**Kick-off: folding crop-spraying drone**

We will build a battery-powered, multi-rotor spraying drone under contract for a farm-machinery brand. Its dealers sell to growers and spraying contractors who need to treat wet, steep or small fields that a tractor can't reach. Plan for 20,000 a year.

**Work**
- It carries 40 L of liquid, 40 kg, and hovers for 7.5 minutes fully loaded on no more than 12 kW.
- It sprays at least 10 L/min in total at up to 10 m/s. The pilot must be able to change the droplet size in flight.
- It reports how much load is left, whatever the liquid.
- If one motor stops, the pilot must still be able to bring it down under control.

**Size and mass**
- 50 kg ready to fly with its battery and an empty tank.
- Spread, it stays within 3.5 x 3.5 m. Folded, it fits a trailer bay of 1.5 x 1.5 m.
- One person folds it, swaps the battery and cleans the filter, all without tools.

**Battery**
It takes the brand's existing pack: 52.2 V, 30 Ah, 12 kg, body 86 x 280 x 288 mm. The pack drops in from above, and its contacts face down under an overhanging head.

**Abuse**
- Landings at 2 g with a full tank, possibly on two legs. The rebound can throw the full tank upward with 2 g more than its weight.
- Outdoors at 0 to 45 °C, in dust, fertiliser and pesticides. It is washed down after work, to IPX6K.

**Cost**
The factory cost should stay under 5,000 US dollars without the battery. Dealers must be able to replace a damaged arm, blade or leg by itself.

Processes and suppliers are open.

The designer's answer:

## What 40 litres asks of the airframe

The target take-off mass is 90 kg. My estimate is 94 kg, so I size with that: 922 N, or 231 N at each of four corners. Two rotors at 4 kW each give about 440 N, 1.9 times the hover load. Less the arm's own weight at 2 g, 325 N bends each arm.

A 2 g landing on two legs puts 94 x 9.81 x 2 / 2 = 920 N on each. The rebound lifts the 44 kg tank with 860 N.

## Eight rotors inside 3.5 m

| Choice | Option | Result |
|---|---|---|
| Rotors | Four single, up to 1.75 m across | Most efficient, but one stopped motor removes a whole corner |
| | Eight of 1.37 m in a flat ring | 5.0 m across: too wide |
| | **Four coaxial pairs of 1.37 m** | 3.15 x 2.80 m; the lower rotors work in disturbed air |
| Spray | Boom with pressure nozzles | Droplet size depends on orifice and pressure; the boom must fold too |
| | **Spinning discs under the rear motors** | Disc speed sets the droplets; the arms already carry them |
| Tank hold-down | Strap to the frame | Its pull bypasses the scales |
| | **Toe and spring pins on the weighed side** | All force passes through the load cells |
| Blades | Carbon laminate | Lighter, but 320,000 a year must be laid up |
| | **Moulded glass-filled nylon** | About 0.3 kg each; serves the cost aim |

## A frame that is also the cable duct

Two rails of 30 x 55 mm and two cross tubes of 40 x 55 mm, all with 2 mm walls, meet in four hollow cast corners. Each corner includes its arm's clevis, so no bolted bracket stands in the load path. Closed spigots are bonded and screwed into the tubes. The front arms' cables run inside the rails.

The frame slopes 11°, nose down. Radar and positioning aerials therefore need seats that bring them level.

## Arms that fold, latches that cannot creep open

At the pivot, 325 N x 0.76 m = 247 N m. The clevis jaws lie 72 mm apart between centres and take this as a couple of 3.4 kN. The 50 x 46 mm carbon tube sees 325 N x 660 mm / 3,480 mm³ = 62 MPa where it leaves its root.

A hand lever pushes a steel link 2.5 mm past centre. An eccentric sleeve sets its tension, and a spring leaf drops over the link's pin. A magnet in the handle tells the flight module that the latch is shut, not merely that the arm is spread. Folded tubes snap into sprung cradles.

## Drives: need against rating

- **Rotors:** 12 kW / 8 at 86 % efficiency and 135 rad/s gives about 9.6 N m in loaded hover, against 11 rated. At full thrust, 9.6 x (1,790 / 1,290)² = 18.5 N m, against 19 peak, which leaves only 3 % to spare. The 86 % is assumed, so the torque must be measured on a bench; if it exceeds either limit, the motor needs a larger stator. They drive directly, on two 6805 bearings.
- **Blades:** 0.304 kg at a mean radius of 0.286 m and 187 rad/s pulls 3.04 kN. The 10 mm shoulder bolt sees at most 39 MPa in shear. The blade's nylon eye bears 3,040 / (10 x 10) = 30 MPa; its fatigue and creep, wet and at 45 °C, have yet to be worked out. A clamp plate ties each pair of bolts together.
- **Discs:** 0.1 kg/s x 1,466 rad/s x (0.039 m)² = 0.22 N m, against 0.25 rated.
- **Pumps:** 6 L/min at 2 bar is 20 W; 0.1 N m at 8,000 rpm gives 84 W.
- **Camera tilt:** 70 g at 15 mm needs 0.01 N m, against 0.1.

A lance or aerial must stand still below each lower rotor. The motor shaft is therefore hollow, with a 20 mm bore, and a fixed 17.8 mm tube passes through it.

## Weighing the tank and holding it down

The tank rests on one load cell in front and two behind. A blown toe hooks under the front cell's bar, and two spring plungers enter blind pockets at the rear. On rebound, each rear cell pulls 860 x 180 / 313.5 / 2 = 247 N and the front one takes 366 N. All are rated for 490 N.

## What each process asks of the shape

| Pieces | Material | Process |
|---|---|---|
| Rails, cross tubes, legs, braces | Aluminium 6061-T6 | Sawn, drilled |
| Skids | Aluminium 6061-T6 | Bent soft, then aged |
| Corners | Aluminium A356 | Gravity die-cast round sand cores, milled |
| Arm roots, motor bases, carriers, bells, controller cases | Aluminium A380 | Die-cast, machined at the fits |
| Blades, latch handles, cradles, leg sockets, brace clamps, lances, battery guides, motor covers | PA6-GF30 | Moulded |
| Nose, chin, tail, pod covers | PC-ABS V0 | Moulded |
| Tank | HDPE | Blow-moulded, 2.6 mm wall |
| Pump housing, cups, impellers | PP-GF30 | Moulded |
| Cap, strainer, spray discs | PP | Moulded |
| Latch links; catches | Stainless 304; spring steel 301 | Stamped |
| Motor shafts; adapter shafts | Stainless 303; 6061-T6 | Turned |

At this volume tools pay, so most shapes carry draft and part along simple planes. The corners need a closed hollow, which calls for a sand core and quiet filling. Eight flutes core the thick blade roots from below.

Arm tubes, stators, magnets, bearings, load cells, radars, cameras and plungers are bought.

## Cables and hoses through a moving hinge

In loaded hover the rotors take 12,000 / 52.2 = 230 A. Copper busbars in the tail feed a 100 A fuse for each controller. Each 14 mm arm cable lies in a loose coil inside its tube and pays out as the arm folds. Hoses of 8 mm run outside the rails, into the rear arms and down the lances.

## Building and servicing it

The frame is bonded first, followed by landing gear, cradles, load cells and battery guides. Arms arrive with motors and blades fitted and hang on one pivot bolt each; their latch handles follow. Nose and tail trays follow with their electronics, then tank and battery. The tank enters toe first with its back raised 5.5°. A plug under the pumps turns out by hand and releases the strainer. A cock above it is shut first, by a quarter turn of its wing, or a full tank's pesticide would pour out too; less than 0.2 L still runs out of the pumps and hoses. The cock sits inside the pump housing, since pumps hung any lower would catch the battery tray as the tank goes in. The strainer is only 30.5 mm long to make room for it, but its slots leave about 180 mm², against 95 mm² in the cock.

## The brief, line by line

- **40 L, 40 kg:** designed for; fill volume to be measured.
- **50 kg ready to fly:** missed. The estimate is 54 kg; 16 nylon blades alone weigh 4.9 kg. Blades and castings must lose 4 kg without the blades flapping any higher, or I must ask the buyer whether 54 kg will do.
- **7.5 minutes at 12 kW:** to be tested. The pack's 1.57 kWh lasts 7.8 minutes, which leaves almost no reserve. The flight module therefore lands it by itself once 60 Wh are left, while the pilot can still steer: (1,566 - 60) / 12,000 h = 7.5 minutes. Those 60 Wh last 18 s: 10 s to come down 10 m at 1 m/s, and 8 s, or 1.7 % of the pack, for the gauge's error. Higher up it starts a second earlier for each metre. That, and any larger error of the gauge, comes off the 7.5. So does any energy the pack loses at 230 A: the brand must give that figure, and a shortfall calls for less hover power.
- **10 L/min:** two pumps are sized for 12 in total; to be tested.
- **Droplet size in flight:** designed for by disc speed, variable up to 14,000 rpm; the droplets are to be measured.
- **Remaining load:** three load cells weigh the tank; their accuracy in flight is to be tested.
- **10 m/s:** to be tested. Lower blade tips pass an estimated 66 mm under the arm roots and flap up 46 mm. A hard flare from 16 m/s could use the whole gap. The flight module therefore allows 10 m/s at most and brakes at no more than 2 m/s², which takes 25 m. Tests must show that this is safe, also against a wind of 6 m/s, which makes 16 m/s of air.
- **One stopped motor:** to be tested. The remaining rotor gives about 220 N against 231 N needed with a full tank, so some liquid may have to go first. The flight module therefore shifts lift to the other diagonal: 2 x 180 + 2 x 281 = 922 N leaves the lone rotor 40 N for control.
- **Spread size:** met, 3.15 x 2.80 m.
- **Folded size:** met, about 1.35 m wide and 1.2 m long. For the road, two webbing straps with hand buckles come in the box. One ties the front arms to each other and one the rear arms, since the cradles only hold them lightly.
- **No tools:** met for folding, battery and filter. Fold one side and then the other, front arm first, with the battery in; numbers on the arms show the order. Spread them in the reverse order, since spreading both rear arms first would tip it just as easily. Folding both front arms first would bring the centre of gravity 270 mm aft, where it tips at about 6°. One folded side brings it 126 mm across, and the next front arm another 10 mm as it swings out. The skids stand 250 mm out: the 114 mm left, at a height of 515 mm, let it tip at about 12°. It may be folded or spread on slopes of up to 8°, where it still stands a push of 40 N at the arms' height, and a latch takes 35 N at most. On steeper ground it must be neither folded nor spread.
- **Brand's battery:** fits on nominal sizes; the guides leave only 0.3 mm at each side, so easy sliding in dust is to be tested. First the brand must give the pack's tolerances, to set that play, and confirm the tooth that the catch grips.
- **2 g landing:** to be drop-tested. Without help from the brace, a rear leg sees up to 920 N x 114 mm / 1,061 mm³ = 99 MPa where it leaves its socket, against a yield of about 240. The nylon socket and its two screws take the same moment and are still to be calculated.
- **Tank rebound:** met at the cells, 366 N at most against 490 N; the toe and pockets in the tank's wall are to be tested.
- **0 to 45 °C, chemicals, IPX6K:** to be tested. Controllers have gaskets and the frame's boards are potted, but the motors need varnish and sealed bearings, which the model doesn't specify yet.
- **Under 5,000 dollars:** not costed; release needs a priced parts list. Moulded blades, sawn tubes and shared motor parts serve it.
- **Single replacements:** met for arms and legs, though an arm's cable has no plug at the hinge and must be drawn out from the tail. Blades are matched in pairs, so a single new one must match its partner's mass and centre of gravity. The factory therefore trims all blades alike, within 0.3 g and 0.3 mm, with drops of epoxy in their flutes. The pulls of any two then differ by about 12 N at most, out of 3,040. A run with unmatched blades must show that this shakes little enough, or the trim must be finer. A pod's covers come off only after its blades.

The lighter parts, the straps and the arms' numbers are not in the model that follows. The lighter parts, or the buyer's word on 54 kg, hold up release, and so do the tests, the open calculations for blade eyes and leg sockets, the brand's figures for its pack, the motors' sealing, the priced parts list and the flight module's software.

design.py (build123d, millimetres) builds the pieces and their assembly, and ends with product, the parts list, where each made piece names the folder of its shop programs. Its other words: bodies: what moves as one, the first standing still; joins: how the copies of a body hold; joints: a tree, each at 0 in the pose drawn; stops: copies that meet at the end of a range; loops: pins that close a linkage; followers: pushed along until they touch; cables: drawn only; order: each copy with the way it comes from, and how far; show: about six seconds of the product at work; limbs: a latch, tab or flap that bends as part of its piece; yearly: how many are made in a year; spec: the ratings, loads, sizes and flows of such a product; drives: what moves each axis; tools: tool points with their payload; balances: it walks, flies, swims or balances. Part 1 of 4:

FILE: design.py
"""Coaxial eight-rotor spraying drone with folding arms and a 40 L tank. +x is aft, -y its left side."""
from functools import cache
from math import acos, atan2, cos, degrees, dist, pi, radians, sin, sqrt, tan

from build123d import *

ADD, CUT, KEEP = Mode.ADD, Mode.SUBTRACT, Mode.INTERSECT
HERE, OVER, ABOUT = Location(), Rot(180, 0, 0), Rot(0, 0, 180)
END, SIDE = Plane.YZ.location, Plane.XZ.location  # sketch planes: (y, z) along +x, and (x, z) along -y
SIDES = (-1, 1)
CORNERS = [(-1, -1), (-1, 1), (1, -1), (1, 1)]
DRAFT, CAST_DRAFT = 0.6, 1.0
LEAN = tan(radians(DRAFT))
PITCH = {3: 0.5, 4: 0.7, 5: 0.8, 6: 1.0, 8: 1.25, 10: 1.5}

# Frame. Its sizes are measured along and square to the sloping rails.
FRAME_SLOPE, FRAME_Z = 11, 536
FRAME = Pos(0, 0, FRAME_Z) * Rot(0, -FRAME_SLOPE, 0)
BOX_H, BOX_WALL = 55, 2
BOX_TOP = BOX_H / 2
RAIL_W, RAIL_Y, CROSS_W = 30, 215, 40  # widths
RAIL_END = {"front": -286, "rear": 156}
CROSS_X, CROSS_END = {"front": -345, "rear": 232}, {"front": 156, "rear": 134}
AFT = {"front": -1, "rear": 1}
SPIGOT, SPIGOT_PLAY, SPIGOT_HOLES = 46, 0.15, (15, 37)  # the play is the epoxy's bond line
SPIGOT_WALL, SPIGOT_FLANGE, SPIGOT_BOSS = 3.5, 6, 9
RIVET_D = 6  # M4 rivet nuts
CORNER_WALL, CORNER_DRAFT, CORE_PRINT = 4.5, 1.5, 14
CORNER_PLAN = {"front": [(-286, -231), (-286, -199), (-324, -156), (-366, -156), (-384, -184), (-384, -231)],
               "rear": [(156, -231), (253, -231), (253, -134), (211, -134), (183, -163), (156, -202)]}
CLEVIS_PLAN = {"front": [(-286, -300), (-286, -204), (-329, -160), (-366, -160), (-402, -183), (-425, -222), (-425, -300)],
               "rear": [(156, -300), (280, -300), (280, -205), (250, -160), (205, -160), (156, -204)]}
SLOT_Y, SLOT_L, SLOT_H, SLOT_R, GROMMET_D = 40, 66, 34, 8, 12  # cable ways of the tubes

# Arms, given for the left side: pivot, heading, rise, cant of the hinge and of the motors, pivot to rotor axis
ARM = {"front": dict(pivot=(-309, -252, 472), heading=240, rise=7, cant=5, motor_cant=-4.5, length=760),
       "rear": dict(pivot=(178, -252, 579), heading=-46, rise=-2, cant=10, motor_cant=4, length=735)}
ARMS = [(end, side) for end in ARM for side in SIDES]
TUBE_D, TUBE_WALL, TUBE_Y = 50, 2, 35  # TUBE_Y: from the pivot to the tube's axis
SEAT, JAW_IN, JAW_OUT, BACK_IN, BACK_WALL, JAW_Y, JAW_LEAD = 22, 33, 39, -16, 8, (-13, 92), 0.8  # the corner's clevis
WINDOW = (30, 32, 12)  # for the arm cable
PIVOT_D, PIN_D, FRICTION_T, KNUCKLE_D = 10, 8, 1, 20
PIVOT_BUSH, FORK_BUSH = (12, PIVOT_D + 0.05, 20), (10, PIN_D + 0.05, 5)  # ISO 3547
ROOT_FLANGE, ROOT_END, ROOT_D, ROOT_WALL, ROOT_PIN_X, ROOT_PIN_D, HOSE_X = 4.5, 100, 59, 3.8, 84, 6, 48
HANDLE_PIN, FORK_PIN, LINK_PIN = (6, 80), (30, 81), (102, 74)  # the fork's pin stands 2.5 past centre
ECCENTRIC_D, THROW, HANDLE_PLAY = 12, 0.8, 0.3  # the handle turns on an eccentric sleeve, which is set until it opens at 25 to 35 N
HANDLE_BOLT = (HANDLE_PIN[0], HANDLE_PIN[1] - THROW)
LINK_T, LINK_W, FORK_H, HANDLE_H = 4, 16, 8, 13
LINK_L = dist(LINK_PIN, FORK_PIN)
CATCH_T, CATCH_Z, CATCH_GRIP, CATCH_HOLE, CATCH_SCREWS = 0.8, HANDLE_H + 0.6, 2.4, 3.2, [(55, 64), (63, 64)]  # the safety catch; the detector has the same seat on the other side
MAGNET_AT, MAGNET, DETECTOR_T, LEAD_X = (82, 80), (6, 4), 4, 74
CRADLE_X, CRADLE_Y, CRADLE_W, CRADLE_R = {"front": -178, "rear": 58}, 288, 30, TUBE_D / 2 + 0.5
CLIP_W, CLIP_WALL, CLIP_HOOK, CLIP_TILT = 41, 4.6, {"front": 45, "rear": 35}, 8  # the hook reaches so many degrees past the tube's side away from the rail; a folded tube slopes by the tilt
CATCH_LIFT, CLIP_SPRING = 6, 8  # degrees by which the latch's catch and the cradle's jaw bend
CRADLE_SCREWS, CRADLE_SEAT = (42, 62), RAIL_Y + RAIL_W / 2 - CRADLE_Y
LAMP_X, POD_PEG_X, POD_RIB_X, TUBE_TIP = -240, -84, 60, 64  # from the rotor axis

# Motors, measured from their seat on the base
DECK, MOTOR_BOLT_R, CARRIER_TURN = 44, 27.5, Rot(0, 0, 15)
MOTOR_BOLTS = [(a * MOTOR_BOLT_R / sqrt(2), b * MOTOR_BOLT_R / sqrt(2)) for a, b in CORNERS]
BASE_L, BASE_W, BASE_FLANGE, BASE_BOSS, BASE_PIN_X, BASE_BORE = 72, 82, 4.5, 9.5, 30, TUBE_D + 0.2
BASE_BOLT = (27, 34)
STATOR_D, STATOR_H, STATOR_BORE, STATOR_Z, SLOTS, POLES = 100, 33, 70, 16, 36, 42
BEARING_D, SHAFT_D, BEARING_W, BEARING_Z = 37, 25, 7, (6, 39)  # 6805
BEARING_SEAT, SHAFT_SEAT = BEARING_D - 0.02, SHAFT_D - 0.02  # N7 and f6: the shaft slides in, wet with retaining compound
CARRIER_H = BEARING_Z[1] + BEARING_W
CLIP_D, CLIP_T = 23.9, 1.2  # DIN 471 for a shaft of 25
SHAFT_BORE, SHAFT_ENDS, SHAFT_COLLAR = 20, (2.5, 72), 28
BELL_D, BELL_Z, BELL_T, BELL_SPIGOT, HUB_D, HUB_Z = 110, 55, 3, 105, 34, 50
POST_R, POST_Z, WASHER_T, CLAMP_T = 40, 72, 1, 4
BLADE_T = 10
CLAMP_Z = POST_Z + BLADE_T + 2 * WASHER_T
SHOULDER, BOLT_Z = 20, CLAMP_Z + CLAMP_T + 0.7  # the bolt seats in its post, and leaves a disc spring to press the blade
CLAMP_PLAN = [(-55, -12, 10), (0, -24, 30), (55, -12, 10), (55, 12, 10), (0, 24, 30), (-55, 12, 10)]
CLAMP_BORE, SHOULDER_D, YOKE_W = 24, 10, 8
COVER_D, COVER_RIM, COVER_Z, COVER_T, COVER_SCREW_R = 126, 52, 61, 2, 44
ADAPTER_D, ADAPTER_BORE, ADAPTER_HEAD, ADAPTER_Z, ADAPTER_L, ADAPTER_THREAD = 18, 14, 21, 33, 130, 14
# Blade sections from the pivot: distance, chord, thickness, pitch, rise, camber in percent
BLADE = [(12, 35, 9.6, 0, 0, 0), (18, 37, 11.4, 0, 0, 0), (28, 38, 11.4, 0, 0, 0), (60, 48, 18, 5, -1, 4), (100, 72, 15.5, 11, -0.5, 8), (160, 98, 8.4, 14, 1, 9),
         (240, 95, 6, 11, 4, 10), (340, 81, 6, 10, 9, 8), (450, 67, 5.4, 11, 15, 4), (555, 54, 4, 10, 18, 3), (615, 46, 3, 9, 19, 3), (646, 36, 2.2, 8, 19, 3)]  # free of flutter to 2200 rpm; full thrust takes 1790
# Flutes core out the shank from below, and fade out a third of the way along: first and last place along the chord, width, skin left over them
FLUTES, FLUTE = 8, [(0.11, 0.89, 1.5, 4.4), (0.15, 0.85, 1.5, 5.4), (0.12, 0.87, 1.9, 4.8), (0.1, 0.79, 3, 3.8), (0.11, 0.62, 3, 4.1), (0.13, 0.6, 3, 6.5)]
BLADE_EDGE, BLADE_EYE, BLADE_FOLD = 1.0, 43, 115
STOW = {"passing": 150, "front": 156, "rear": 163}  # headings of the folded blades
ROTOR_ANGLES = [106, 66, 168, 138, 34, 70, 14, 0]  # upper and lower rotor of each arm
ROTOR_HANDS = [-1, 1, 1, -1, 1, -1, -1, 1]  # 1: anticlockwise from above

# Speed controllers
ESC_L, ESC_W, ESC_R, ESC_DEPTH, ESC_WALL, ESC_DRAFT = 90, 70, 7, 16.5, 2, 1.5
ESC_LID, ESC_SEAL, ESC_GASKET, ESC_GLAND, ESC_STANDOFF = 1.5, 1, 1.5, 15, 2  # the foam gasket is squeezed from 1.5 to 1
ESC_EAR = (18, 40)
ESC_EARS, ESC_POSTS = [(a * ESC_EAR[0], b * ESC_EAR[1]) for a, b in CORNERS], [(-37, -10.7), (37, -10.7), (-37, 27)]
ESC_BOARD, BOARD_T, THERMAL_PAD = (83, 63), 1.6, (66, 13)
ESC_RIM = ESC_LID + ESC_SEAL
ESC_FLOOR = ESC_RIM + ESC_DEPTH
PHASE_X, PHASE_Z, CORE_D = (-29, 5.5, 29), ESC_RIM + 4.5, 5  # CORE_D: a silicone wire of 6 mm2

# Faceted skins: a point on each facet and its outward normal; each is mirrored in y
POD_WALL, POD_H, POD_MOUTH, POD_NECK, POD_SCREW = 2, 61, 113, 92, (56, 35)
POD = [((a * x, y, z), (a * nx, ny, nz)) for (x, y, z), (nx, ny, nz) in [
    ((76, 0, 0), (100, 0, 3)), ((0, 76, 0), (0, 100, 3)), ((56, 56, 0), (70, 70, 3)),
    ((75, 0, 30), (100, 0, 48)), ((0, 75, 30), (0, 100, 48)), ((55, 55, 31), (70, 70, 56))] for a in (SIDES if nx else (1,))]
POD += [((0, 0, POD_H), (0, 0, 1)), ((0, 0, -30), (0, 0, -1))]
SHELL, SEAM, NOSE_FLOOR, TAIL_FLOOR = 2.5, 31, -25, -42
NOSE = [((-500, 0, 80), (-100, 0, 2)), ((-502, 0, 82), (-36, 0, 100)), ((-382, 0, 122), (8, 0, 100)), ((-366, 158, SEAM), (-26, 100, 4)),
        ((-486, 108, SEAM), (-70, 70, 3)), ((-366, 156, 68), (-20, 62, 100)), ((-484, 92, 76), (-55, 35, 75)),
        ((-282, 0, 60), (100, 0, 4)), ((0, 0, 0), (0, 0, -1))]
NOSE_NOTCH = [((-326, 0, SEAM), (-100, 0, -2)), ((-326, 144, SEAM), (-70, 70, -2)), ((-200, 0, 0), (1, 0, 0)), ((0, 0, 200), (0, 0, 1)), ((0, 0, -30), (0, 0, -1))]
NOSE_TRAY = [((-501, 0, SEAM), (-100, 0, -3)), ((-366, 158, SEAM), (-26, 100, -4)), ((-486, 108, SEAM), (-70, 70, -4)), ((-366, 156, 2), (-26, 100, -80)),
             ((-367, 0, SEAM), (100, 0, -2)), ((0, 0, NOSE_FLOOR), (0, 0, -1)), ((0, 0, 60), (0, 0, 1))]
CHIN_FRONT = ((-478, 0, -42), (-82, 0, -57))
CHIN = [CHIN_FRONT, ((0, 82, NOSE_FLOOR), (0, 100, -20)), ((-398, 0, NOSE_FLOOR), (100, 0, -25)), ((-412, 0, -78), (-22, 0, -100)), ((0, 0, 0), (0, 0, 1))]
TAIL_TOP = ((275, 0, 56), (19, 0, 100))
TAIL = [TAIL_TOP, ((207, 0, SEAM), (-100, 0, 20)), ((0, 165, SEAM), (0, 100, 5)), ((275, 165, 44), (13, 70, 70)), ((325, 138, SEAM), (70, 70, 5)),
        ((351, 0, SEAM), (100, 0, 50)), ((0, 0, 0), (0, 0, -1))]
TAIL_TRAY = [((260, 0, SEAM), (-100, 0, -2)), ((0, 165, SEAM), (0, 100, -5)), ((325, 138, SEAM), (70, 70, -5)), ((351, 0, SEAM), (100, 0, -3)),
             ((350, 0, -8), (100, 0, -35)), ((0, 163, -8), (0, 100, -90)), ((0, 0, TAIL_FLOOR), (0, 0, -1)), ((0, 0, 60), (0, 0, 1))]
NOSE_EARS = [(x, s * y) for x, y in ((-455, 139.5), (-505, 80)) for s in SIDES]
TAIL_EARS = [(x, s * y) for x, y in ((285, 169), (355, 80)) for s in SIDES]
TRAY_SCREW_Y, LIP_SCREW_Y, TAB_T, CHIN_SCREWS = 80, 44, SEAM - BOX_TOP, [(-425, -62), (-425, 62)]
TRAY_SEATS = [turn * Pos(0, s * y, BOX_TOP) for turn, y in ((HERE, TRAY_SCREW_Y), (OVER, LIP_SCREW_Y)) for s in SIDES]  # over and under a cross tube
NOSE_BOARD_X, NOSE_BOARD, TAIL_BOARD_X, TAIL_BOARD, BOARD_INSET, STANDOFF, POTTING = -408, (64, 128), 301, (70, 158), 5, 10, 2.5
BUSBAR, BUSBAR_X, LUG_Y, LUG_BORE, LUG_CLEAR = (108, 12, 3), (-0.6, -15), 42, 6.4, 11.5  # plus and minus, from the power board's middle
BUSBARS = [Pos(x, 0) * Rot(0, 0, a) for x, a in zip(BUSBAR_X, (-90, 90))]
LUGS = [at * Pos(-LUG_Y, 0) for at in BUSBARS]
STUD_X, STUD_PITCH, PLUG_Y, RADAR_LEAD_Y = 27.9, 13.5, 61.5, 85
MODULES = {"Flight module": (-470, 0, 90), "Radio module": (-418, 92, 0), "Spray module": (-418, -92, 0)}
MODULE, MODULE_EAR = (64, 42, 24), 37
RADAR_AT, RADAR_D, RADAR_H = (-465, 0, 570), 76, 113
RTK_X, RTK_Y, SOCKET_X, SOCKET_Y = 254, 128, 231, 40

# Battery
BATTERY_X, BATTERY, BATTERY_Z = 142, (86, 280, 288), 358
BATTERY_AT, BATTERY_LID = Pos(BATTERY_X, 0, BATTERY_Z), 20
GUIDE_PLAY, GUIDE_H, GUIDE_BOLTS = 0.3, 262, (185, 226)
GUIDE_Y, GUIDE_W = BATTERY[1] / 2 + GUIDE_PLAY, BATTERY[0] + 2 * GUIDE_PLAY + 6
TRAY_T, TRAY_W, TRAY_FLANGE, TRAY_SCREWS, TRAY_SCREW_Z = 2, 84, 18, (-30, 30), -11

# Landing gear: corners of a skid's centre line, along x and up its leaning plane
SKID_D, SKID_WALL, SKID_R, SKID_Y, SKID_LEAN = 26, 2, 52, 250, 10.5
SKID = [(-336, 436), (-404, 95), (-362, 0), (-257, 0), (-141, 111), (110, 111), (222, 0), (374, 0), (376, 104), (232, 552)]
LEG_D, LEG_WALL, LEG_FOOT, LEG_LAP, LEG_GAP = 30, 1.8, 75, 60, 14
BRACE_D, BRACE_WALL, BRACE_AT, BRACE_START, BRACE_BOLT, BRACE_FLAT = 20, 1.5, 105, 22, 38, 13.5
SOCKET_L, SOCKET_BOLT, SOCKET_FLAT = 62, 48, 19.2
SOCKET_GUSSET = [(16.6, 2), (16.6, 13), (18.2, 23), (18.2, 68)]  # it steps out to let the screws in
LIMITER = (7.5, 5.5, 4)  # steel sleeves carry the screws' preload through a socket's flange

# Tank
TANK_WALL, TANK_BLEND, NECK_X, NECK_D, NECK_Z = 2.6, 2.5, -112, 104, 722
LOCK_DROP, LOCK_RIB, LOCK_GAP, LOCK_STOP, LOCK_LUG = 12, 2.4, 20, 1.1, 40
LOCK_TURN = round(degrees(acos(-LOCK_GAP / (NECK_D / 2 + LOCK_RIB))) - LOCK_LUG - 0.1, 1)
LEDGE = (FRAME * Pos(0, 0, 34)).position
TANK_TOP = [(tuple(LEDGE), (sin(radians(FRAME_SLOPE)), 0.02, -cos(radians(FRAME_SLOPE)))), ((0, 228, 560), (0, 100, 3)), ((-20, 0, 699), (-4, 2, 100)),
            ((-173, 0, 687), (-40, 2, 100)), ((-324, 0, 560), (-100, 2, 0)), ((-306, 0, 616), (-85, 2, 55)), ((88, 0, 620), (100, 2, 0)),
            ((70, 0, 688), (70, 2, 70)), ((-40, 225, 662), (-7, 42, 90)), ((-210, 226, 618), (-38, 40, 85)),
            ((-304, 168, 560), (-70, 60, 0)), ((74, 212, 620), (70, 70, 0))]
TANK_SLOPE = ((-281, 0, 358), (-90, 2, -40))
TANK_BACK, OUTLET = ((-4, 0, 360), (100, 2, 0)), ((-28, 0, 232), (60, 2, -80))
TANK_BELLY = [((0, 0, 610), (-19, 2, 100)), ((0, 158, 480), (0, 100, 0)), ((0, 158, 450), (0, 100, -16)), ((-286, 0, 516), (-100, 2, 26)), TANK_SLOPE, TANK_BACK,
              ((-246, 0, 284), (-22, 2, -100)), ((-210, 137, 317), (-18, 66, -72)), ((-284, 130, 470), (-70, 70, 0)), ((-250, 120, 358), (-66, 70, -36)),
              ((-28, 0, 250), (10, 2, -100))]
TANK_WAIST = [((0, 0, 600), (-19, 2, 100)), ((0, 193, 480), (0, 100, 0)), ((52, 0, 540), (100, 2, 0)), ((22, 0, 490), (70, 2, -70)),
              ((-240, 0, 0), (-100, 2, 0)), ((0, 198, 520), (14, 70, -70)), ((0, 0, 468), (19, 2, -100))]
TANK_SUMP = [((0, 0, 350), (0, 2, 100)), ((0, 126, 290), (0, 100, -30)), ((-7, 0, 300), (100, 2, 0)), ((-95, 0, 212), (-4, 2, -100)), OUTLET,
             ((-180, 0, 245), (-88, 2, -47)), ((-95, 121, 270), (-66, 66, -34))]
TANK_FLANK = Plane((0, -158, 450), x_dir=(1, 0, 0), z_dir=(0, -100, -16)).location
TANK_DIMPLES = [[(-222, -32, 9), (-170, -122, 9), (-128, -126, 9), (-96, -20, 9)], [(-72, -8, 9), (-108, -140, 9), (-78, -140, 9), (-30, -8, 9)]]
DIMPLE, CELL_X, CELL_Z, FRONT_CELL_X = 7, 14, 606, -301
CELL_NOTCH = [(-16, 540, 8), (52, 540, 8), (36.5, CELL_Z, 8), (-8, CELL_Z, 8)]  # its rear wall leans, to swing down over the saddle
SADDLE_W, SADDLE_EYE, CELL_H, CELL_NECK, BAR_W = 24.8, 25, 11, 16, 12  # the rear load cells, and the front one's bar
# The tank is held down on the weighed side of its cells: by a toe under the front bar, and by a spring plunger in each saddle
TOE_PLAY, TOE_W, TOE_R, TANK_TILT = 1.5, 60, 5, 5.5  # the toe goes in with the tank's back raised by the tilt
TOE_X = FRONT_CELL_X - BAR_W / 2
TANK_TOE = [((TOE_X, 0, BOX_TOP - TOE_PLAY), (0, 2, 100)), ((TOE_X, 0, 0), (-100, 2, 0)), ((TOE_X, TOE_W / 2, 0), (-50, 87, 0)),
            ((TOE_X + 40, 0, 0), (1, 0, 0)), ((0, 0, -40), (0, 0, -1))]
PLUNGER_X, PLUNGER_Z, PLUNGER_D, PLUNGER_STROKE, PLUNGER_STEM = CELL_X + 1.5, CELL_Z - 14, 10, 12, 6
PLUNGER_THREAD, PLUNGER_PITCH, PLUNGER_L, PLUNGER_GUIDE, PLUNGER_HEX, PLUNGER_KNOB = 16, 1.5, 25, 12, (17, 8), (28, 22)
POCKET_D, POCKET_DEPTH, POCKET_DRAFT, POCKET_MOUTH, NOTCH_Y = 12, 12, 2, 3, 200
CAP_D, CAP_H, GASKET_T = 124, 25, 4
VENT_D, DRAIN_D = 16, 16

# Pumps
PUMP_DROP, PUMP_END, PUMP_BORE, PUMP_DEPTH, PUMP_FLANGE, PUMP_SCREW = 43.5, 46, 46, 18, 56, 22
OUTLET_SCREWS, OUTLET_D, OUTLET_PLATE = [(16 * a, 18 * b) for a, b in CORNERS], 23, (44, 48)
OUTLET_SEAT, OUTLET_T, OUTLET_RECESS, OUTLET_GASKET = 0.5, 5, 1.7, (36, 29, 3)  # the flange seats on four closed rivet nuts outside its gasket
PORT_Y, PORT_Z, PORT_L, UNION_GRIP, UNION_L = 31.4, -16, 44, 12, 16
METER_Z, ADAPTER_BOX_Z = 365, 440

# Lances, measured from the middle of the pod
LANCE_TOP, LANCE_KNEE, LANCE_D, LANCE_WALL, LANCE_NUT = -137, -222, 29, 2, -153
ATOMIZER_X, ATOMIZER_Z, ATOMIZER_D, DISC_D = -66, -362, 52, 78
LANCE_FOOT, LANCE_PEG, PEG_D = (ATOMIZER_X + 3, 0, -308), -143, 4
LANCE_EARS = [(-16, -144), (16, -144), (ATOMIZER_X - 29, -340), (ATOMIZER_X + 29, -340)]


# ---- Features ----
def outline(points, inset=0.0):
    """A sketch through corners (x, y) or (x, y, radius), moved inward by inset."""
    p = [Vector(q[0], q[1]) for q in points]
    hand = 1 if sum(a.cross(b).Z for a, b in zip(p, p[1:] + p[:1])) > 0 else -1
    turns = []
    for k, here in enumerate(p):
        a, b = (here - p[k - 1]).normalized(), (p[(k + 1) % len(p)] - here).normalized()
        corner = here + Vector(-a.Y - b.Y, a.X + b.X) * (hand * inset / (1 + a.dot(b)))
        if len(points[k]) < 3 or not points[k][2]:
            turns.append([corner])
            continue
        r = max(points[k][2] - inset * (1 if a.cross(b).Z * hand > 0 else -1), 0.1)
        half = acos(a.dot(b)) / 2
        turns.append([corner - a * r * tan(half), corner + (b - a).normalized() * (r / cos(half) - r), corner + b * r * tan(half)])
    edges = []
    for k, t in enumerate(turns):
        edges += [Edge.make_line(turns[k - 1][-1], t[0])] + ([Edge.make_three_point_arc(*t)] if len(t) == 3 else [])
    return Face(Wire(edges))


def rect(x0, x1, y0, y1, r=0):
    return [(x0, y0, r), (x1, y0, r), (x1, y1, r), (x0, y1, r)]


def centred(w, h, r=0):
    return rect(-w / 2, w / 2, -h / 2, h / 2, r)


def hexagon(flats):
    return [(flats / sqrt(3) * cos(radians(60 * k)), flats / sqrt(3) * sin(radians(60 * k))) for k in range(6)]


def pad(points, z0, z1, draft=0.0, at=HERE, mode=ADD, inset=0.0):
    """Extrudes an outline from z0 to z1; with draft it narrows toward z1."""
    first = at * Pos(0, 0, z0) * outline(points, inset)
    if not draft:
        return extrude(first, abs(z1 - z0), dir=way(at, 0, 0, z1 - z0), mode=mode)
    return loft([first, at * Pos(0, 0, z1) * outline(points, inset + abs(z1 - z0) * tan(radians(draft)))], ruled=True, mode=mode)


def pad_both(points, h, draft=DRAFT, at=HERE, mode=ADD):
    """The same to both sides of a parting plane."""
    for s in SIDES:
        pad(points, 0, s * h, draft, at, mode)


def spun(points, at=HERE, mode=ADD):
    """Revolves a half section (r, z) about z."""
    return revolve(at * SIDE * outline(points), Axis(spot(at), way(at)), mode=mode)


def post(d, z0, z1, draft=0.0, at=HERE, mode=ADD, bore=0.0):
    """A round boss or hole of diameter d at z0; with draft it narrows toward z1."""
    return spun([(bore / 2, z0), (d / 2, z0), (d / 2 - abs(z1 - z0) * tan(radians(draft)), z1), (bore / 2, z1)], at, mode)


def convex(facets, r, inset=0.0):
    """A convex skin with its edges rounded by r, moved inward by inset."""
    core = Solid.make_box(3000, 3000, 3000, Plane((-1500, -1500, -1500)))
    for point, normal in facets:
        n = Vector(normal).normalized()
        core = core.split(Plane(Vector(point) - n * r, z_dir=n), keep=Keep.BOTTOM)
    return core.solid().offset_3d([], r - inset, kind=Kind.ARC) if r else core.solid()


def faceted(facets, r, inset=0.0):
    """The same, with each facet mirrored in y."""
    return convex([((x, s * y, z), (nx, s * ny, nz)) for (x, y, z), (nx, ny, nz) in facets for s in (SIDES if ny else (1,))], r, inset)


def upright(plan, draft):
    """Facets round an anticlockwise plan, which lean in above and below z = 0."""
    return [((*a, 0), (b[1] - a[1], a[0] - b[0], s * dist(a, b) * tan(radians(draft)))) for a, b in zip(plan, plan[1:] + plan[:1]) for s in SIDES]


def placed(at, facets):
    return [(spot(at, *point), way(at, *normal)) for point, normal in facets]


def within(facets, wall):
    return [(Vector(point) - Vector(normal).normalized() * wall, normal) for point, normal in facets]


def slab(z0, z1, at=HERE, mode=KEEP):
    return pad(centred(2400, 2400), z0, z1, at=at, mode=mode)


def spot(at, x=0.0, y=0.0, z=0.0):
    return (at * Pos(x, y, z)).position


def way(at, x=0.0, y=0.0, z=1.0):
    return (spot(at, x, y, z) - at.position).normalized()


def facing(point, normal):
    """A place on a facet that crosses the middle plane: z along its normal, y across the aircraft."""
    return Pos(point) * Rot(0, degrees(atan2(normal[0], normal[2])), 0)


def other_side(at, side):
    """A place on the left side, or its twin on the right (with y reversed)."""
    flip = lambda v: Vector(v.X, -v.Y, v.Z)
    return at if side < 0 else Plane(flip(at.position), x_dir=flip(way(at, 1, 0, 0)), z_dir=flip(way(at))).location


def hole(at, d, depth, **more):
    """A drilled hole along -z of its place; depth is to the drill's point."""
    return dict(at=list(at.position), along=list(way(at, 0, 0, -1)), d=d, depth=depth, **more)


def tapped(at, size, length, depth=None):
    return hole(at, round(size - PITCH[size], 1), depth or length + 3 * PITCH[size] + 0.3 * size, tap=size, tap_depth=length)


def riveted(at):
    """For a flush rivet nut in a box tube's wall."""
    return hole(at, RIVET_D, 5, countersink=RIVET_D + 1)


def reamed(at, d, depth):
    return hole(at, round(d - 0.2, 1), depth, ream=d)


def drill(holes):
    for h in holes:
        at, r = Plane(h["at"], z_dir=h["along"]).location, h.get("ream", h["d"]) / 2
        mouth = [(h["tap"] / 2, 0), (h["tap"] / 2, h["tap_depth"]), (r, h["tap_depth"])] if "tap" in h else [(r, 0)]
        spun([(0, 0), *mouth, (r, h["depth"] - 0.6 * r), (0, h["depth"])], at, CUT)
        if "countersink" in h:
            spun([(0, 0), (h["countersink"] / 2, 0), (0, h["countersink"] / 2)], at, CUT)


# ---- Skeleton ----
def arm_frame(end, cant):
    a = ARM[end]
    return Rot(0, 0, a["heading"]) * Rot(0, -a["rise"], 0) * Rot(-a[cant], 0, 0)


def hinge(end, side):
    """Origin on the pivot, x along the open arm, y toward the latch; the arm folds clockwise about z."""
    at = other_side(Pos(ARM[end]["pivot"]) * arm_frame(end, "cant"), side)
    return at if AFT[end] * side < 0 else at * OVER


def pod(end, side):
    """Origin between the two motors, x along the arm, z up the rotor axis."""
    return other_side(Pos(spot(hinge(end, -1), ARM[end]["length"], TUBE_Y)) * arm_frame(end, "motor_cant"), side)


def folded(end, angle):
    """Where the left tube's axis crosses its cradle's plane."""
    at = hinge(end, -1) * Rot(0, 0, -angle)
    p, d = spot(at, 0, TUBE_Y), way(at, 1, 0, 0)
    return p + d * ((CRADLE_X[end] - p.X) / d.X)


def fold_angle(end):
    """The angle at which the tube lies in its cradle."""
    return min((k / 50 for k in range(5750, 6900)), key=lambda a: abs(folded(end, a).Y + CRADLE_Y))


def knee_angle(fold):
    """The angle between the latch's handle and its link."""
    handle, across = dist(HANDLE_PIN, LINK_PIN), (spot(Rot(0, 0, -fold), *FORK_PIN) - Vector(HANDLE_PIN)).length
    return degrees(acos((handle ** 2 + LINK_L ** 2 - across ** 2) / (2 * handle * LINK_L)))


def cradle(end, side):
    """Origin on the folded tube's axis, x along it, y outward, z toward the rail."""
    z = folded(end, FOLD[end]).Z
    return Pos(CRADLE_X[end], side * CRADLE_Y, z) * (HERE if side > 0 else ABOUT) * Rot(0, (0 if end == "front" else 180) + side * CLIP_TILT, 0)


def cradle_strap(side):
    """The upright strap, in the cradle's coordinates."""
    return Rot(0, -side * CLIP_TILT, 0)


def cradle_nuts(end, side):
    return [cradle(end, side) * cradle_strap(side) * Pos(0, CRADLE_SEAT, z) * Rot(-90, 0, 0) for z in CRADLE_SCREWS]


def skid(side):
    return Pos(0, side * SKID_Y, SKID_D / 2) * Rot(side * SKID_LEAN, 0, 0)


def knee(end, side):
    """Origin at the skid's last corner, z up the leg, y toward the other skid."""
    top, low = (SKID[0], SKID[1]) if end == "front" else (SKID[-1], SKID[-2])
    up = way(skid(side), top[0] - low[0], 0, top[1] - low[1])
    return Plane(spot(skid(side), low[0], 0, low[1]), x_dir=Vector(0, -side, 0).cross(up), z_dir=up).location


def leg_reach(end):
    """From the knee to the underside of the frame."""
    at = FRAME.inverse() * knee(end, -1)
    return (-BOX_TOP - at.position.Z) / way(at).Z


def leg_socket(end, side):
    return knee(end, side) * Pos(0, 0, leg_reach(end))


def frame_bolts(end, side):
    return [Pos(CROSS_X[end], side * (CROSS_END[end] - k), BOX_TOP) for k in SPIGOT_HOLES]


def rail_screws(end, side):
    return [Pos(RAIL_END[end] - AFT[end] * k, side * RAIL_Y, BOX_TOP) for k in SPIGOT_HOLES]


def guide(side):
    """Origin under the battery's side, y up, z outward."""
    return Pos(BATTERY_X, side * GUIDE_Y, BATTERY_Z) * (HERE if side < 0 else ABOUT) * SIDE


def guide_bolts(side):
    return [guide(side) * Pos(0, h, RAIL_Y + RAIL_W / 2 - GUIDE_Y) for h in GUIDE_BOLTS]


FOLD = {end: fold_angle(end) for end in ARM}
UNLATCH = {end: int(100 * (knee_angle(0) + knee_angle(FOLD[end]))) / 100 for end in ARM}
HINGES, PODS = [hinge(*a) for a in ARMS], [pod(*a) for a in ARMS]
HALVES = [p * turn for p in PODS for turn in (HERE, OVER)]
MOTORS = [h * Pos(0, 0, DECK) for h in HALVES]
ROTORS = [m * Rot(0, 0, a * (-1) ** k) for k, (m, a) in enumerate(zip(MOTORS, ROTOR_ANGLES))]
POSTS = [r * turn * Pos(POST_R, 0, POST_Z) for r in ROTORS for turn in (HERE, ABOUT)]
BLADES = [p * Pos(0, 0, WASHER_T + BLADE_T / 2) * (OVER if k // 2 % 2 else HERE) for k, p in enumerate(POSTS)]
ESC_SEAT = Pos(0, BASE_W / 2, 0) * Rot(-90, 0, 0)
ESCS = [h * ESC_SEAT for h in HALVES]
TEE_ANGLE = degrees(acos(way(knee("front", -1)).Y))
TEE_BRANCH = Rot(-TEE_ANGLE, 0, 0)
TEE_BOLT = TEE_BRANCH * Pos(0, 0, BRACE_BOLT) * END
TEES = [knee(*a) * Pos(0, 0, BRACE_AT) for a in ARMS]
SUMP, DRAIN = facing(*OUTLET), facing(*TANK_SUMP[3]) * Pos(-14, 0)
PUMP = SUMP * Pos(0, 0, OUTLET_SEAT + PUMP_DROP) * Rot(0, 180, 0)
PUMP_ENDS = [Pos(0, s * PUMP_END, 0) * Rot(-90 * s, 0, 0) for s in SIDES]
ATOMIZERS = [p * Pos(ATOMIZER_X, 0, ATOMIZER_Z) for p in PODS[2:]]
# Units that are screwed on from inside a shell: place in the frame, half the screws' spacing
RADAR = FRAME.inverse() * Pos(RADAR_AT), 24
STEREO = facing(*NOSE[0]) * Pos(-20, 0, 0), 40
SERVO = facing(*CHIN_FRONT) * Pos(-12, 0, 0), 11
LAMPS = [(facing(*CHIN_FRONT) * Pos(-2, s * 52, 0), 11) for s in SIDES]
RTKS = [(facing(*TAIL_TOP) * Pos(RTK_X - TAIL_TOP[0][0], s * RTK_Y, 0), 11) for s in SIDES]
REAR_RADAR = Pos(TAIL_BOARD_X - 6, 0, TAIL_FLOOR) * Rot(0, 180, 0), 45
CAMERA = FRAME * SERVO[0] * Pos(0, 0, 30)
METER, ADAPTER_BOX, GAUGE = facing((TANK_BACK[0][0], 0, METER_Z), TANK_BACK[1]), facing((TANK_BACK[0][0], 0, ADAPTER_BOX_Z), TANK_BACK[1]), facing(*TANK_SLOPE)
REAR_CELL_X = spot(FRAME.inverse(), CELL_X, 0, CELL_Z - 6).X
REAR_CELLS = [FRAME * Pos(REAR_CELL_X, s * RAIL_Y, BOX_TOP) for s in SIDES]
FRONT_CELL = FRAME * Pos(CROSS_X["front"] + 8, 0, BOX_TOP)
CELL_SCREW, REAR_CELL_SCREW = 19, 29
PLUNGERS = [Pos(PLUNGER_X, s * (RAIL_Y + SADDLE_W / 2), PLUNGER_Z) * Rot(-90 * s, 0, 0) for s in SIDES]
EYE_ENDS = [spot(REAR_CELLS[1].inverse() * PLUNGERS[1], z=z) for z in (0, -SADDLE_W)]  # of a saddle's eye, in its cell's coordinates


# ---- Frame ----
def rail_holes():
    """Both walls take the cradles, so that one rail serves both sides."""
    to_rail = {s: (FRAME * Pos(0, s * RAIL_Y, 0)).inverse() for s in SIDES}
    return ([hole(Pos(0, RAIL_Y, 0) * at, 5.5, 5) for end in ARM for at in rail_screws(end, -1)]
            + [hole(to_rail[-1] * at, 5.5, RAIL_W + 3) for at in guide_bolts(-1)]
            + [riveted(to_rail[side] * at) for end, side in ARMS for at in cradle_nuts(end, side)]
            + [riveted(Pos(REAR_CELL_X + s * REAR_CELL_SCREW, 0, BOX_TOP)) for s in SIDES]
            + [hole(Pos(REAR_CELL_X, 0, BOX_TOP), GROMMET_D, BOX_H + 5)])  # for the load cell's lead and the spray lead


def make_side_rail():
    with BuildPart() as p:
        pad(centred(RAIL_W, BOX_H, BOX_WALL), *RAIL_END.values(), at=END)
        pad(centred(RAIL_W, BOX_H), *RAIL_END.values(), at=END, inset=BOX_WALL, mode=CUT)
        drill(rail_holes())
    return p.part


def cross_tube_holes(end):
    holes = [hole(Pos(-CROSS_X[end], 0, 0) * at, 5.5, BOX_H + 3) for s in SIDES for at in frame_bolts(end, s)]
    holes += [riveted(at) for at in TRAY_SEATS]
    x, y = (8, CELL_SCREW) if end == "front" else (SOCKET_X - CROSS_X[end], SOCKET_Y)
    return holes + [riveted(Pos(x, s * y, BOX_TOP)) for s in SIDES]


def make_cross_tube(end):
    with BuildPart() as p:
        pad(centred(CROSS_W, BOX_H, BOX_WALL), -CROSS_END[end], CROSS_END[end], at=SIDE)
        pad(centred(CROSS_W, BOX_H), -CROSS_END[end], CROSS_END[end], at=SIDE, inset=BOX_WALL, mode=CUT)
        for s in SIDES:
            pad(centred(SLOT_L, SLOT_H, SLOT_R), 0, AFT[end] * CROSS_W, at=END * Pos(s * SLOT_Y, 0), mode=CUT)
        drill(cross_tube_holes(end))
    return p.part


def clevis(end, side=-1):
    """The hinge in the corner's coordinates."""
    return FRAME.inverse() * hinge(end, side)


def corner_holes(end, side):
    at, screws = clevis(end, side), frame_bolts(end, side) + rail_screws(end, side)
    screws += [top * Pos(0, 0, -BOX_H) * OVER for top in frame_bolts(end, side)]
    return ([reamed(at * Pos(0, 0, JAW_OUT), PIVOT_D, 2 * JAW_OUT + 5), hole(at * Pos(*HANDLE_BOLT, JAW_OUT), 6.1, 2 * JAW_OUT + 4)]
            + [tapped(top, 5, 14, 17) for top in screws] + [hole(FRAME.inverse() * bolt, 5.5, RAIL_W + 2) for bolt in guide_bolts(side) if end == "rear"])


def corner_spigots(end):
    """Place (x along the tube) and half width of the two closed spigots that are bonded into the tubes."""
    places = Pos(RAIL_END[end], -RAIL_Y) * (HERE if end == "front" else ABOUT), Pos(CROSS_X[end], -CROSS_END[end]) * Rot(0, 0, 90)
    return [(at, w / 2 - BOX_WALL - SPIGOT_PLAY) for at, w in zip(places, (RAIL_W, CROSS_W))]


SPIGOT_H, JAW_STOCK = BOX_TOP - BOX_WALL, 1
JAW_PLAN = [(BACK_IN - 2, JAW_Y[0]), (SEAT, JAW_Y[0], 16), (SEAT, JAW_Y[1], 14), (BACK_IN - 2, JAW_Y[1])]


def corner_facets(end):
    """The elbow between the tubes, and the head that flares from it to the jaws; both end at the clevis's back wall."""
    elbow = upright(CORNER_PLAN[end], CORNER_DRAFT) + [((0, 0, s * BOX_TOP), (0, 0, s)) for s in SIDES]
    head = [((0, y, 0), (0, s, 0)) for s, y in zip(SIDES, JAW_Y)]
    head += [((BACK_IN - BACK_WALL, 0, s * (JAW_OUT + JAW_STOCK)), (-slope, 0, s)) for s in SIDES for slope in (0, 0.7)]
    leg = [((0, -CROSS_END[end] - 16, BOX_TOP), (0, 1, lean)) for lean in (-0.4, 0.03)]  # clears the leg's socket
    return elbow, placed(clevis(end), head) + upright(CLEVIS_PLAN[end], CORNER_DRAFT) + leg


@cache
def corner_room(end):
    """The sand core of a left corner, which comes out at both spigots and at the cable window"""
    at = clevis(end)
    back = placed(at, [((BACK_IN - BACK_WALL, 0, 0), (1, 0, 0))])
    with BuildPart() as p:
        for facets in corner_facets(end):
            add(convex(within(facets, CORNER_WALL) + back, 0))
        for spigot, half in corner_spigots(end):
            bore = centred(2 * (half - SPIGOT_WALL), 2 * (SPIGOT_H - SPIGOT_FLANGE), 3)
            pad(bore, -12, SPIGOT + CORE_PRINT, at=spigot * END)
            pad(bore, SPIGOT - 3, SPIGOT + 1, -30, spigot * END)  # bell mouth
        for top in frame_bolts(end, -1) + rail_screws(end, -1) + [top * Pos(0, 0, -BOX_H) * OVER for top in frame_bolts(end, -1)]:
            post(11, -BOX_WALL - SPIGOT_BOSS, -BOX_WALL, -30, top, CUT)
        for bolt in guide_bolts(-1) if end == "rear" else ():  # solid bridges, so that these bolts crush nothing and touch no cable
            post(10, 0, -RAIL_W, at=FRAME.inverse() * bolt, mode=CUT)
        window = at * END * Pos(TUBE_Y, 0)
        pad(centred(*WINDOW), BACK_IN - BACK_WALL - 1, BACK_IN + 1, at=window)
        pad(centred(*WINDOW), BACK_IN - 3, BACK_IN + 1, -40, window)  # bell mouth
    return p.part


@cache
def corner_skin(end):
    at = clevis(end)
    with BuildPart() as p:
        for s in SIDES:
            pad(JAW_PLAN, s * (JAW_IN - JAW_STOCK), s * (JAW_OUT + JAW_STOCK), at=at)
        add(convex(upright(CLEVIS_PLAN[end], CORNER_DRAFT), 0), mode=KEEP)
        for facets in corner_facets(end):
            add(convex(facets + placed(at, [((BACK_IN, 0, 0), (1, 0, 0)), ((BACK_IN, -8.5, 0), (5, -3, 0))]), 0))  # the bevel clears the folded root
        for spigot, half in corner_spigots(end):
            edge, low = half - SPIGOT_H * tan(radians(CAST_DRAFT)), 2 * SPIGOT_PLAY - SPIGOT_H
            pad([(-half, 0), (-edge, low, 1), (edge, low, 1), (half, 0), (edge, SPIGOT_H, 1), (-edge, SPIGOT_H, 1)], -6, SPIGOT, at=spigot * END)
            for s in SIDES:  # lead-in and draft
                pad([(SPIGOT - 3, s * SPIGOT_H), (SPIGOT, s * SPIGOT_H), (SPIGOT, 0), (SPIGOT - 0.6, s * (SPIGOT_H - 1.2))], -30, 30, at=spigot * SIDE, mode=CUT)
    return p.part


def make_corner(end, side, raw=False):
    """A closed hollow casting, in one with the clevis of its arm."""
    with BuildPart() as p:
        add(corner_skin(end))
        add(corner_room(end), mode=CUT)
        for s in () if raw else SIDES:  # milled faces of the jaws, with a lead-in
            inside = [(BACK_IN, s * 20), (BACK_IN, s * JAW_IN, JAW_STOCK), (SEAT - JAW_LEAD, s * JAW_IN), (SEAT + 1, s * (JAW_IN + JAW_LEAD + 1)), (SEAT + 1, s * 20)]
            for face in (inside, rect(BACK_IN + 1, SEAT + 3, s * JAW_OUT, s * (JAW_OUT + 4), JAW_STOCK)):
                pad(face, 1 - JAW_Y[0], -1 - JAW_Y[1], at=clevis(end) * SIDE, mode=CUT)
        if side > 0:
            mirror(about=Plane.XZ, mode=Mode.REPLACE)
        if not raw:
            drill(corner_holes(end, side))
    return p.part


def cradle_holes(side):
    return [hole(cradle_strap(side) * Pos(0, CRADLE_SEAT + 4, z) * Rot(-90, 0, 0), 4.5, 7) for z in CRADLE_SCREWS]


CLIP_CENTRE = END * Pos(CRADLE_R - TUBE_D / 2, 0)


def make_arm_cradle(end, side, raw=False):
    """A clip on a strap: its free jaw springs over the tube, and a ramp, which a thumb can press, leads the tube in."""
    r0, r1, half, e = CRADLE_R, CRADLE_R + CLIP_WALL, CLIP_W / 2, CLIP_W / 2 * LEAN
    with BuildPart() as p:
        pad_both(rect(CRADLE_SEAT, CRADLE_SEAT + 4, 17, 71, 1), 30, at=END)  # strap
        pad_both([(CRADLE_SEAT + 0.5, 18), (-28, 1), (-27, 4), (CRADLE_SEAT + 2.5, 21)], 30, at=END)  # strut
        pad(centred(CRADLE_W, 200), -50, 90, at=cradle_strap(side), mode=KEEP)
        pad([(CRADLE_SEAT + 1, 68), (CRADLE_SEAT + 1, 20), (-36, 8), (-33, 13), (-24, 13), (-6, 28)], -1.75, 1.75, at=END)  # web
        post(r0 + r1, -2, 2, at=CLIP_CENTRE, mode=CUT)
        with BuildPart():
            spun([(r0, 0), (r0 + e, -half), (r1 - e, -half), (r1, 0), (r1 - e, half), (r0 + e, half)], CLIP_CENTRE)
            pad_both([(0, 0), (-10, 44), (60, 44), (60, -44), (44 * tan(radians(CLIP_HOOK[end])), -44)], half + 1, -DRAFT, CLIP_CENTRE, CUT)
        tip = CLIP_CENTRE * Rot(0, 0, CLIP_HOOK[end]) * Pos(0, -r0 - 0.1) * Rot(0, 0, -CLIP_HOOK[end] - 30)
        pad_both([(-1.5, 0, 1.5), (20, 0, 1.5), (20, -3.5, 1.5), (0.5, -4.5)], half - 0.5, at=tip)  # ramp
        if not raw:
            drill(cradle_holes(side))
    return p.part


# ---- Landing gear ----
def tube_hole(at, d, tube):
    """A hole across a tube that runs along z."""
    return hole(at * END * Pos(0, 0, tube / 2), d, tube + 3)


def skid_points():
    ends = [spot(skid(-1).inverse() * knee(end, -1), z=LEG_FOOT + LEG_LAP) for end in ARM]
    return [ends[0], *[Vector(x, 0, z) for x, z in SKID[1:-1]], ends[1]]


def skid_holes(side):
    return [tube_hole(skid(side).inverse() * knee(end, side) * Pos(0, 0, BRACE_AT), 5.5, SKID_D) for end in ARM]


def make_skid(side):
    with BuildPart() as p:
        with BuildLine() as path:
            FilletPolyline(*skid_points(), radius=SKID_R)
        with BuildSketch(Plane(path.wire() @ 0, z_dir=path.wire() % 0)):
            Circle(SKID_D / 2)
            Circle(SKID_D / 2 - SKID_WALL, mode=CUT)
        sweep(path=path.wire())
        drill(skid_holes(side))
    return p.part


def leg_top(end):
    return round(leg_reach(end) - LEG_GAP - 0.6)


def leg_holes(end):
    return [tube_hole(Pos(0, 0, z), 5.5, LEG_D) for z in (BRACE_AT, leg_reach(end) - SOCKET_BOLT)]


def make_leg(end):
    with BuildPart() as p:
        post(LEG_D, LEG_FOOT, leg_top(end), bore=LEG_D - 2 * LEG_WALL)
        drill(leg_holes(end))
    return p.part


def brace(end):
    tee = knee(end, -1) * Pos(0, 0, BRACE_AT)
    return Plane((tee.position.X, 0, tee.position.Z), x_dir=way(tee, 1, 0, 0), z_dir=(0, 1, 0)).location


def brace_span(end):
    return -spot(knee(end, -1), z=BRACE_AT).Y


def brace_holes(end):
    return [tube_hole(Pos(0, 0, s * (brace_span(end) - BRACE_BOLT)), 5.5, BRACE_D) for s in SIDES]


def brace_half(end):
    return int(brace_span(end) - BRACE_START)


def make_brace(end):
    half = brace_half(end)
    with BuildPart() as p:
        post(BRACE_D, -half, half, bore=BRACE_D - 2 * BRACE_WALL)
        drill(brace_holes(end))
    return p.part


def clamp_bores(more=0.0, mode=CUT):
    return [post(LEG_D + more, -70, 70, mode=mode, at=Rot(0, 0, -90)), post(BRACE_D + more, 0, 100, -0.35, TEE_BRANCH * Rot(0, 0, 90), mode)]

def make_brace_clamp(side):
    """Half of a tee; two bolts draw the halves onto leg and brace."""
    with BuildPart() as p:
        spun([(0, -23), (LEG_D / 2 + 3, -20), (LEG_D / 2 + 3, 20), (0, 23)], Rot(0, 0, -90))
        spun([(0, 0), (BRACE_D / 2 + 3, 0), (BRACE_D / 2 + 3, 48), (0, 50)], TEE_BRANCH * Rot(0, 0, 90))
        post(13, 0, side * SOCKET_FLAT, 2, END)
        post(11, 0, side * BRACE_FLAT, 2, TEE_BOLT)
        slab(side * 0.25, side * 50, END)
        clamp_bores()
        for at in (END, TEE_BOLT):
            post(5.5, -25, 25, at=at, mode=CUT)
    return p.part


def socket_seat(end, side):
    """The frame's underside in the socket's coordinates, with the origin under the cross tube's end."""
    return leg_socket(end, side).inverse() * FRAME * Pos(CROSS_X[end], side * CROSS_END[end], -BOX_TOP)


def socket_holes(end, side):
    return [hole(socket_seat(end, side) * Pos(0, -side * k), LIMITER[0], 8) for k in SPIGOT_HOLES] + [tube_hole(Pos(0, 0, -SOCKET_BOLT), 5.5, 2 * SOCKET_FLAT)]


def make_leg_socket(end, side, raw=False):
    """z runs up the leg, y inboard."""
    seat = socket_seat(end, side)
    with BuildPart() as p:
        pad(rect(-23, 23, -21, 72, 8), 30, -40, DRAFT)  # flange
        slab(-4, 40, seat)
        post(LEG_D + 9.2, 30, -SOCKET_L, DRAFT, Rot(0, 0, 90))
        pad(centred(2 * SOCKET_FLAT - 0.3, 11, 1), -SOCKET_BOLT - 8, 30, -DRAFT)  # seats of the bolt and its nut
        for s in SIDES:
            with BuildPart():  # gussets
                pad([(s * x + 2.1 * hand, y) for hand in SIDES for x, y in SOCKET_GUSSET[::hand]], 30, -SOCKET_L, DRAFT)
                slab(0, 200, Plane((0, 8, 20 - SOCKET_L), z_dir=(0, -0.7, 1)).location)
        slab(0, -200, seat)
        post(LEG_D + 0.1, -LEG_GAP, -SOCKET_L, -DRAFT, mode=CUT)
        post(LEG_D + 0.1, 3 - LEG_GAP, 30, -DRAFT, mode=CUT)
        if not raw:
            drill(socket_holes(end, side))
    return p.part


# ---- Hinge and latch ----
ROOT_AXIS = END * Pos(TUBE_Y, 0)
ROOT_FLOOR, ROOT_BORE, KNUCKLE = SEAT + ROOT_FLANGE, TUBE_D + 0.2, JAW_IN - FRICTION_T
LEAD_HOLE = Pos(LEAD_X, TUBE_Y) * Rot(-132, 0, 0)  # the detector's lead enters the tube here
HOSE_HOLE, HOSE_BUSH, LEAD_BUSH = Pos(HOSE_X, TUBE_Y) * SIDE, (16, 13.5, 11), (4, 2.6, 8)  # rubber sleeves line both holes
ROOT_HOLES = [reamed(Pos(0, 0, KNUCKLE), PIVOT_BUSH[0] - 0.04, 2 * KNUCKLE + 6), reamed(Pos(*FORK_PIN, FORK_H), FORK_BUSH[0] - 0.04, 2 * FORK_H + 5),
              reamed(Pos(ROOT_PIN_X, TUBE_Y, 30), ROOT_PIN_D - 0.04, 64), hole(HOSE_HOLE * Pos(0, 0, ROOT_D / 2 + 4), HOSE_BUSH[0], 18),
              hole(LEAD_HOLE * Pos(0, 0, ROOT_D / 2), LEAD_BUSH[0], 8)] + [tapped(Pos(x, y) * turn * Pos(0, 0, CATCH_Z), 3, 6.5) for x, y in CATCH_SCREWS for turn in (HERE, OVER)]


def fork_gap(mode=CUT):
    return pad(rect(FORK_PIN[0] - 22, FORK_PIN[0] + 38, -LINK_T / 2 - 0.2, LINK_T / 2 + 0.2), 0.5 - TUBE_Y - ROOT_D / 2, -150, -DRAFT, SIDE, mode)


def root_core(mode=CUT):
    return spun([(0, SEAT - 2), (17, SEAT - 2), (17.2, ROOT_FLOOR), (24, ROOT_FLOOR), (24 + 140 * LEAN, ROOT_FLOOR + 140), (0, ROOT_FLOOR + 140)], ROOT_AXIS, mode)


def root_wall(a, b, heights):
    """An upright wall from a to b; heights are pairs of x and half its height."""
    with BuildPart() as p:
        pad_both([a, b, (b[0], b[1] + ROOT_WALL), (a[0], a[1] + ROOT_WALL)], JAW_OUT, CAST_DRAFT)
        pad(heights + [(x, -z) for x, z in heights[::-1]], 20, -90, at=SIDE, mode=KEEP)
    return p.part


def make_arm_root(raw=False):
    """The walls from the knuckle run on through the flange and along the sleeve, and so take the pivot's pull into the tube."""
    back, high = SEAT - JAW_IN * LEAN, KNUCKLE - 2
    with BuildPart() as p:
        post(ROOT_D, SEAT + 1, ROOT_END, at=ROOT_AXIS)
        pad_both(rect(back, ROOT_FLOOR, 20, 67), JAW_OUT)  # the flange butts on the jaws
        pad_both(rect(back, ROOT_FLOOR, -1, 22), high)
        for s in SIDES:
            post(KNUCKLE_D, 0, s * KNUCKLE, DRAFT)
        pad_both(rect(-KNUCKLE_D, 0.3 - KNUCKLE_D / 2, -5, 5), KNUCKLE, -DRAFT, mode=CUT)  # land of the gate
        for a, b in (((2, -9.5), (96, 20)), ((3, 4.4), (78, 22))):
            add(root_wall(a, b, [(0, high), (60, high), (98, 24)]))
        pad([(4, -6), (44, 6), (23, 12), (4, 6)], -1.5, 1.5)
        for y in (22, 33, 44):  # gussets behind the flange's seats
            add(root_wall((SEAT + 2, y), (74, y), [(SEAT, 38.5), (31, 38.5), (74, 24)]))
        for s in SIDES:
            post(13, 0, s * 30, 2, Pos(ROOT_PIN_X, TUBE_Y))
        x, y = FORK_PIN
        pad_both([(x - 7.5, 61), (x + 36, 61), (x + 7, y + 8, 7), (x - 10.5, y + 8, 7), (x - 10.5, y - 8), (x - 7.5, y - 13)], FORK_H)
        (x0, y0), (x1, _) = CATCH_SCREWS
        pad_both(rect(x0 - 3.5, x1 + 3.5, y0 - 5, y0 + 3.5, 2), CATCH_Z)  # seats of the catch and the detector
        fork_gap()
        root_core()
        for s in SIDES:
            post(PIVOT_BUSH[0] - 1.6, 0, s * KNUCKLE, -CAST_DRAFT, mode=CUT)
        if not raw:
            post(ROOT_BORE, ROOT_FLOOR, ROOT_END, at=ROOT_AXIS, mode=CUT)
            post(ROOT_BORE + 1.6, ROOT_END, ROOT_END - 1, 45, ROOT_AXIS, CUT)
            drill(ROOT_HOLES)
    return p.part


def make_friction_plate():
    """A cap that is pressed onto the knuckle before the arm is hung."""
    r = KNUCKLE_D / 2 - KNUCKLE * LEAN - 0.03
    with BuildPart() as p:
        spun([(5.1, 0), (r + 0.7, 0), (r + 1.2, 0.5), (r + 1.25, FRICTION_T + 1.6), (r + 0.02, FRICTION_T + 1.6), (r, FRICTION_T), (5.1, FRICTION_T)])
    return p.part


HANDLE_WEB, HANDLE_TIP, HANDLE_BOSS = (90, 93), 140, JAW_IN - HANDLE_PLAY
HANDLE_HOLES = [reamed(Pos(*HANDLE_PIN, JAW_IN), ECCENTRIC_D, 2 * JAW_IN + 5), reamed(Pos(*LINK_PIN, HANDLE_H), PIN_D + 0.05, 2 * HANDLE_H + 4),
                hole(Pos(*MAGNET_AT, -HANDLE_H) * OVER, MAGNET[0] + 0.1, MAGNET[1] + 2.8)]
HANDLE_STOP = TUBE_Y + sqrt((ROOT_D / 2) ** 2 - 2.5 ** 2)


def make_latch_handle(raw=False):
    """A web with ribs that reach in to its two pins; the inner pair stops on the arm's sleeve."""
    (hx, hy), (ax, ay), (inner, outer) = HANDLE_PIN, LINK_PIN, HANDLE_WEB
    eye = [(hx - 12, inner), (hx - 11.5, hy - 10, 8), (hx + 8, hy - 10, 8), (hx + 13, inner)]
    long = [*eye[:2], (68, hy - 10), (ax - 8, ay - 8.5), (ax + 10, ay - 8.5, 7), (ax + 11, inner)]
    stop = [(ax - 26, inner), (ax - 10, HANDLE_STOP), (ax + 10, HANDLE_STOP, 7), (ax + 11, inner)]
    with BuildPart() as p:
        half = [(hx - 12, HANDLE_BOSS), (hx + 14, HANDLE_BOSS), (62, HANDLE_H, 10), (ax + 12, HANDLE_H), (ax + 13, 9), (HANDLE_TIP, 9, 3)]
        pad(half + [(q[0], -q[1], *q[2:]) for q in half[::-1]], -inner, -outer, DRAFT, SIDE)
        for plan, z0, z1 in ((eye, HANDLE_BOSS - 4.2, HANDLE_BOSS), (long, FORK_H + 0.6, HANDLE_H), (stop, 2.25, 5.5)):
            for s in SIDES:
                with BuildPart():
                    pad(rect(-10, 120, s * z0, s * z1), -inner, -60, DRAFT, SIDE)
                    pad(plan, -40, 40, mode=KEEP)
        if not raw:
            drill(HANDLE_HOLES)
    return p.part


CATCH_BEND, CATCH_R, CATCH_ANGLE, CATCH_TAB, CATCH_EYE = LINK_PIN[1] + 8, 4, 30, 10, PIN_D + 1.6
CATCH_TAB_X, CATCH_ROOT = (LINK_PIN[0] - 8, LINK_PIN[0] + 8), CATCH_SCREWS[1][0] + 4


def catch_plan(tab):
    """The leaf in the flat, with so much of its tab."""
    (x0, y0), (x1, x2), y = CATCH_SCREWS[0], CATCH_TAB_X, LINK_PIN[1]
    return [(x0 - 4, y0 - 2.6, 1), (x1 - 10, y0 - 2.6, 8), (x2, y - 8, 4), (x2, CATCH_BEND + tab, tab / 5), (x1, CATCH_BEND + tab, tab / 5), (x1, y + 4, 2), (x0 - 4, y0 + 7, 3)]


def make_latch_catch():
    """A leaf whose eye drops over the end of the link's pin as the handle shuts; a thumb lifts its tab to free the handle"""
    bend = Pos(0, CATCH_BEND, CATCH_T + CATCH_R)
    section = Pos(0, CATCH_BEND) * SIDE * outline(rect(*CATCH_TAB_X, 0, CATCH_T))
    with BuildPart() as p:
        pad(catch_plan(0), 0, CATCH_T)
        revolve(section, Axis(bend.position, (1, 0, 0)), CATCH_ANGLE)
        (x0, x1), r = CATCH_TAB_X, 2.4
        pad([(x0, 0), (x1, 0), (x1, CATCH_TAB, r), (x0, CATCH_TAB, r)], -CATCH_R - CATCH_T, -CATCH_R, at=bend * Rot(CATCH_ANGLE, 0, 0))
        post(CATCH_EYE, 0, CATCH_T, at=Pos(*LINK_PIN), mode=CUT)
        for x, y in CATCH_SCREWS:
            post(CATCH_HOLE, 0, CATCH_T, at=Pos(x, y), mode=CUT)
    return p.part


ECCENTRIC_RUN, ECCENTRIC_L = ECCENTRIC_D - 0.1, 2 * JAW_IN - 0.1
ECCENTRIC_BORE, ECCENTRIC_HOLES = 6.2, [tube_hole(Pos(0, 0, 22 * s) * Rot(0, 0, 45 * s), 3, ECCENTRIC_D) for s in SIDES]


def make_latch_eccentric():
    """Turned with a pin in its cross holes, then clamped between the jaws by the handle's bolt"""
    with BuildPart() as p:
        post(ECCENTRIC_RUN, JAW_IN - ECCENTRIC_L, JAW_IN)
        chamfer(p.edges().filter_by(GeomType.CIRCLE).sort_by(Axis.Z)[-1], 0.3)
        post(ECCENTRIC_BORE, -JAW_IN, JAW_IN, at=Pos(0, -THROW), mode=CUT)
        drill(ECCENTRIC_HOLES)
    return p.part


GRIP, GRIP_WALL, GRIP_L = (6.8, 21.5), 2, 24
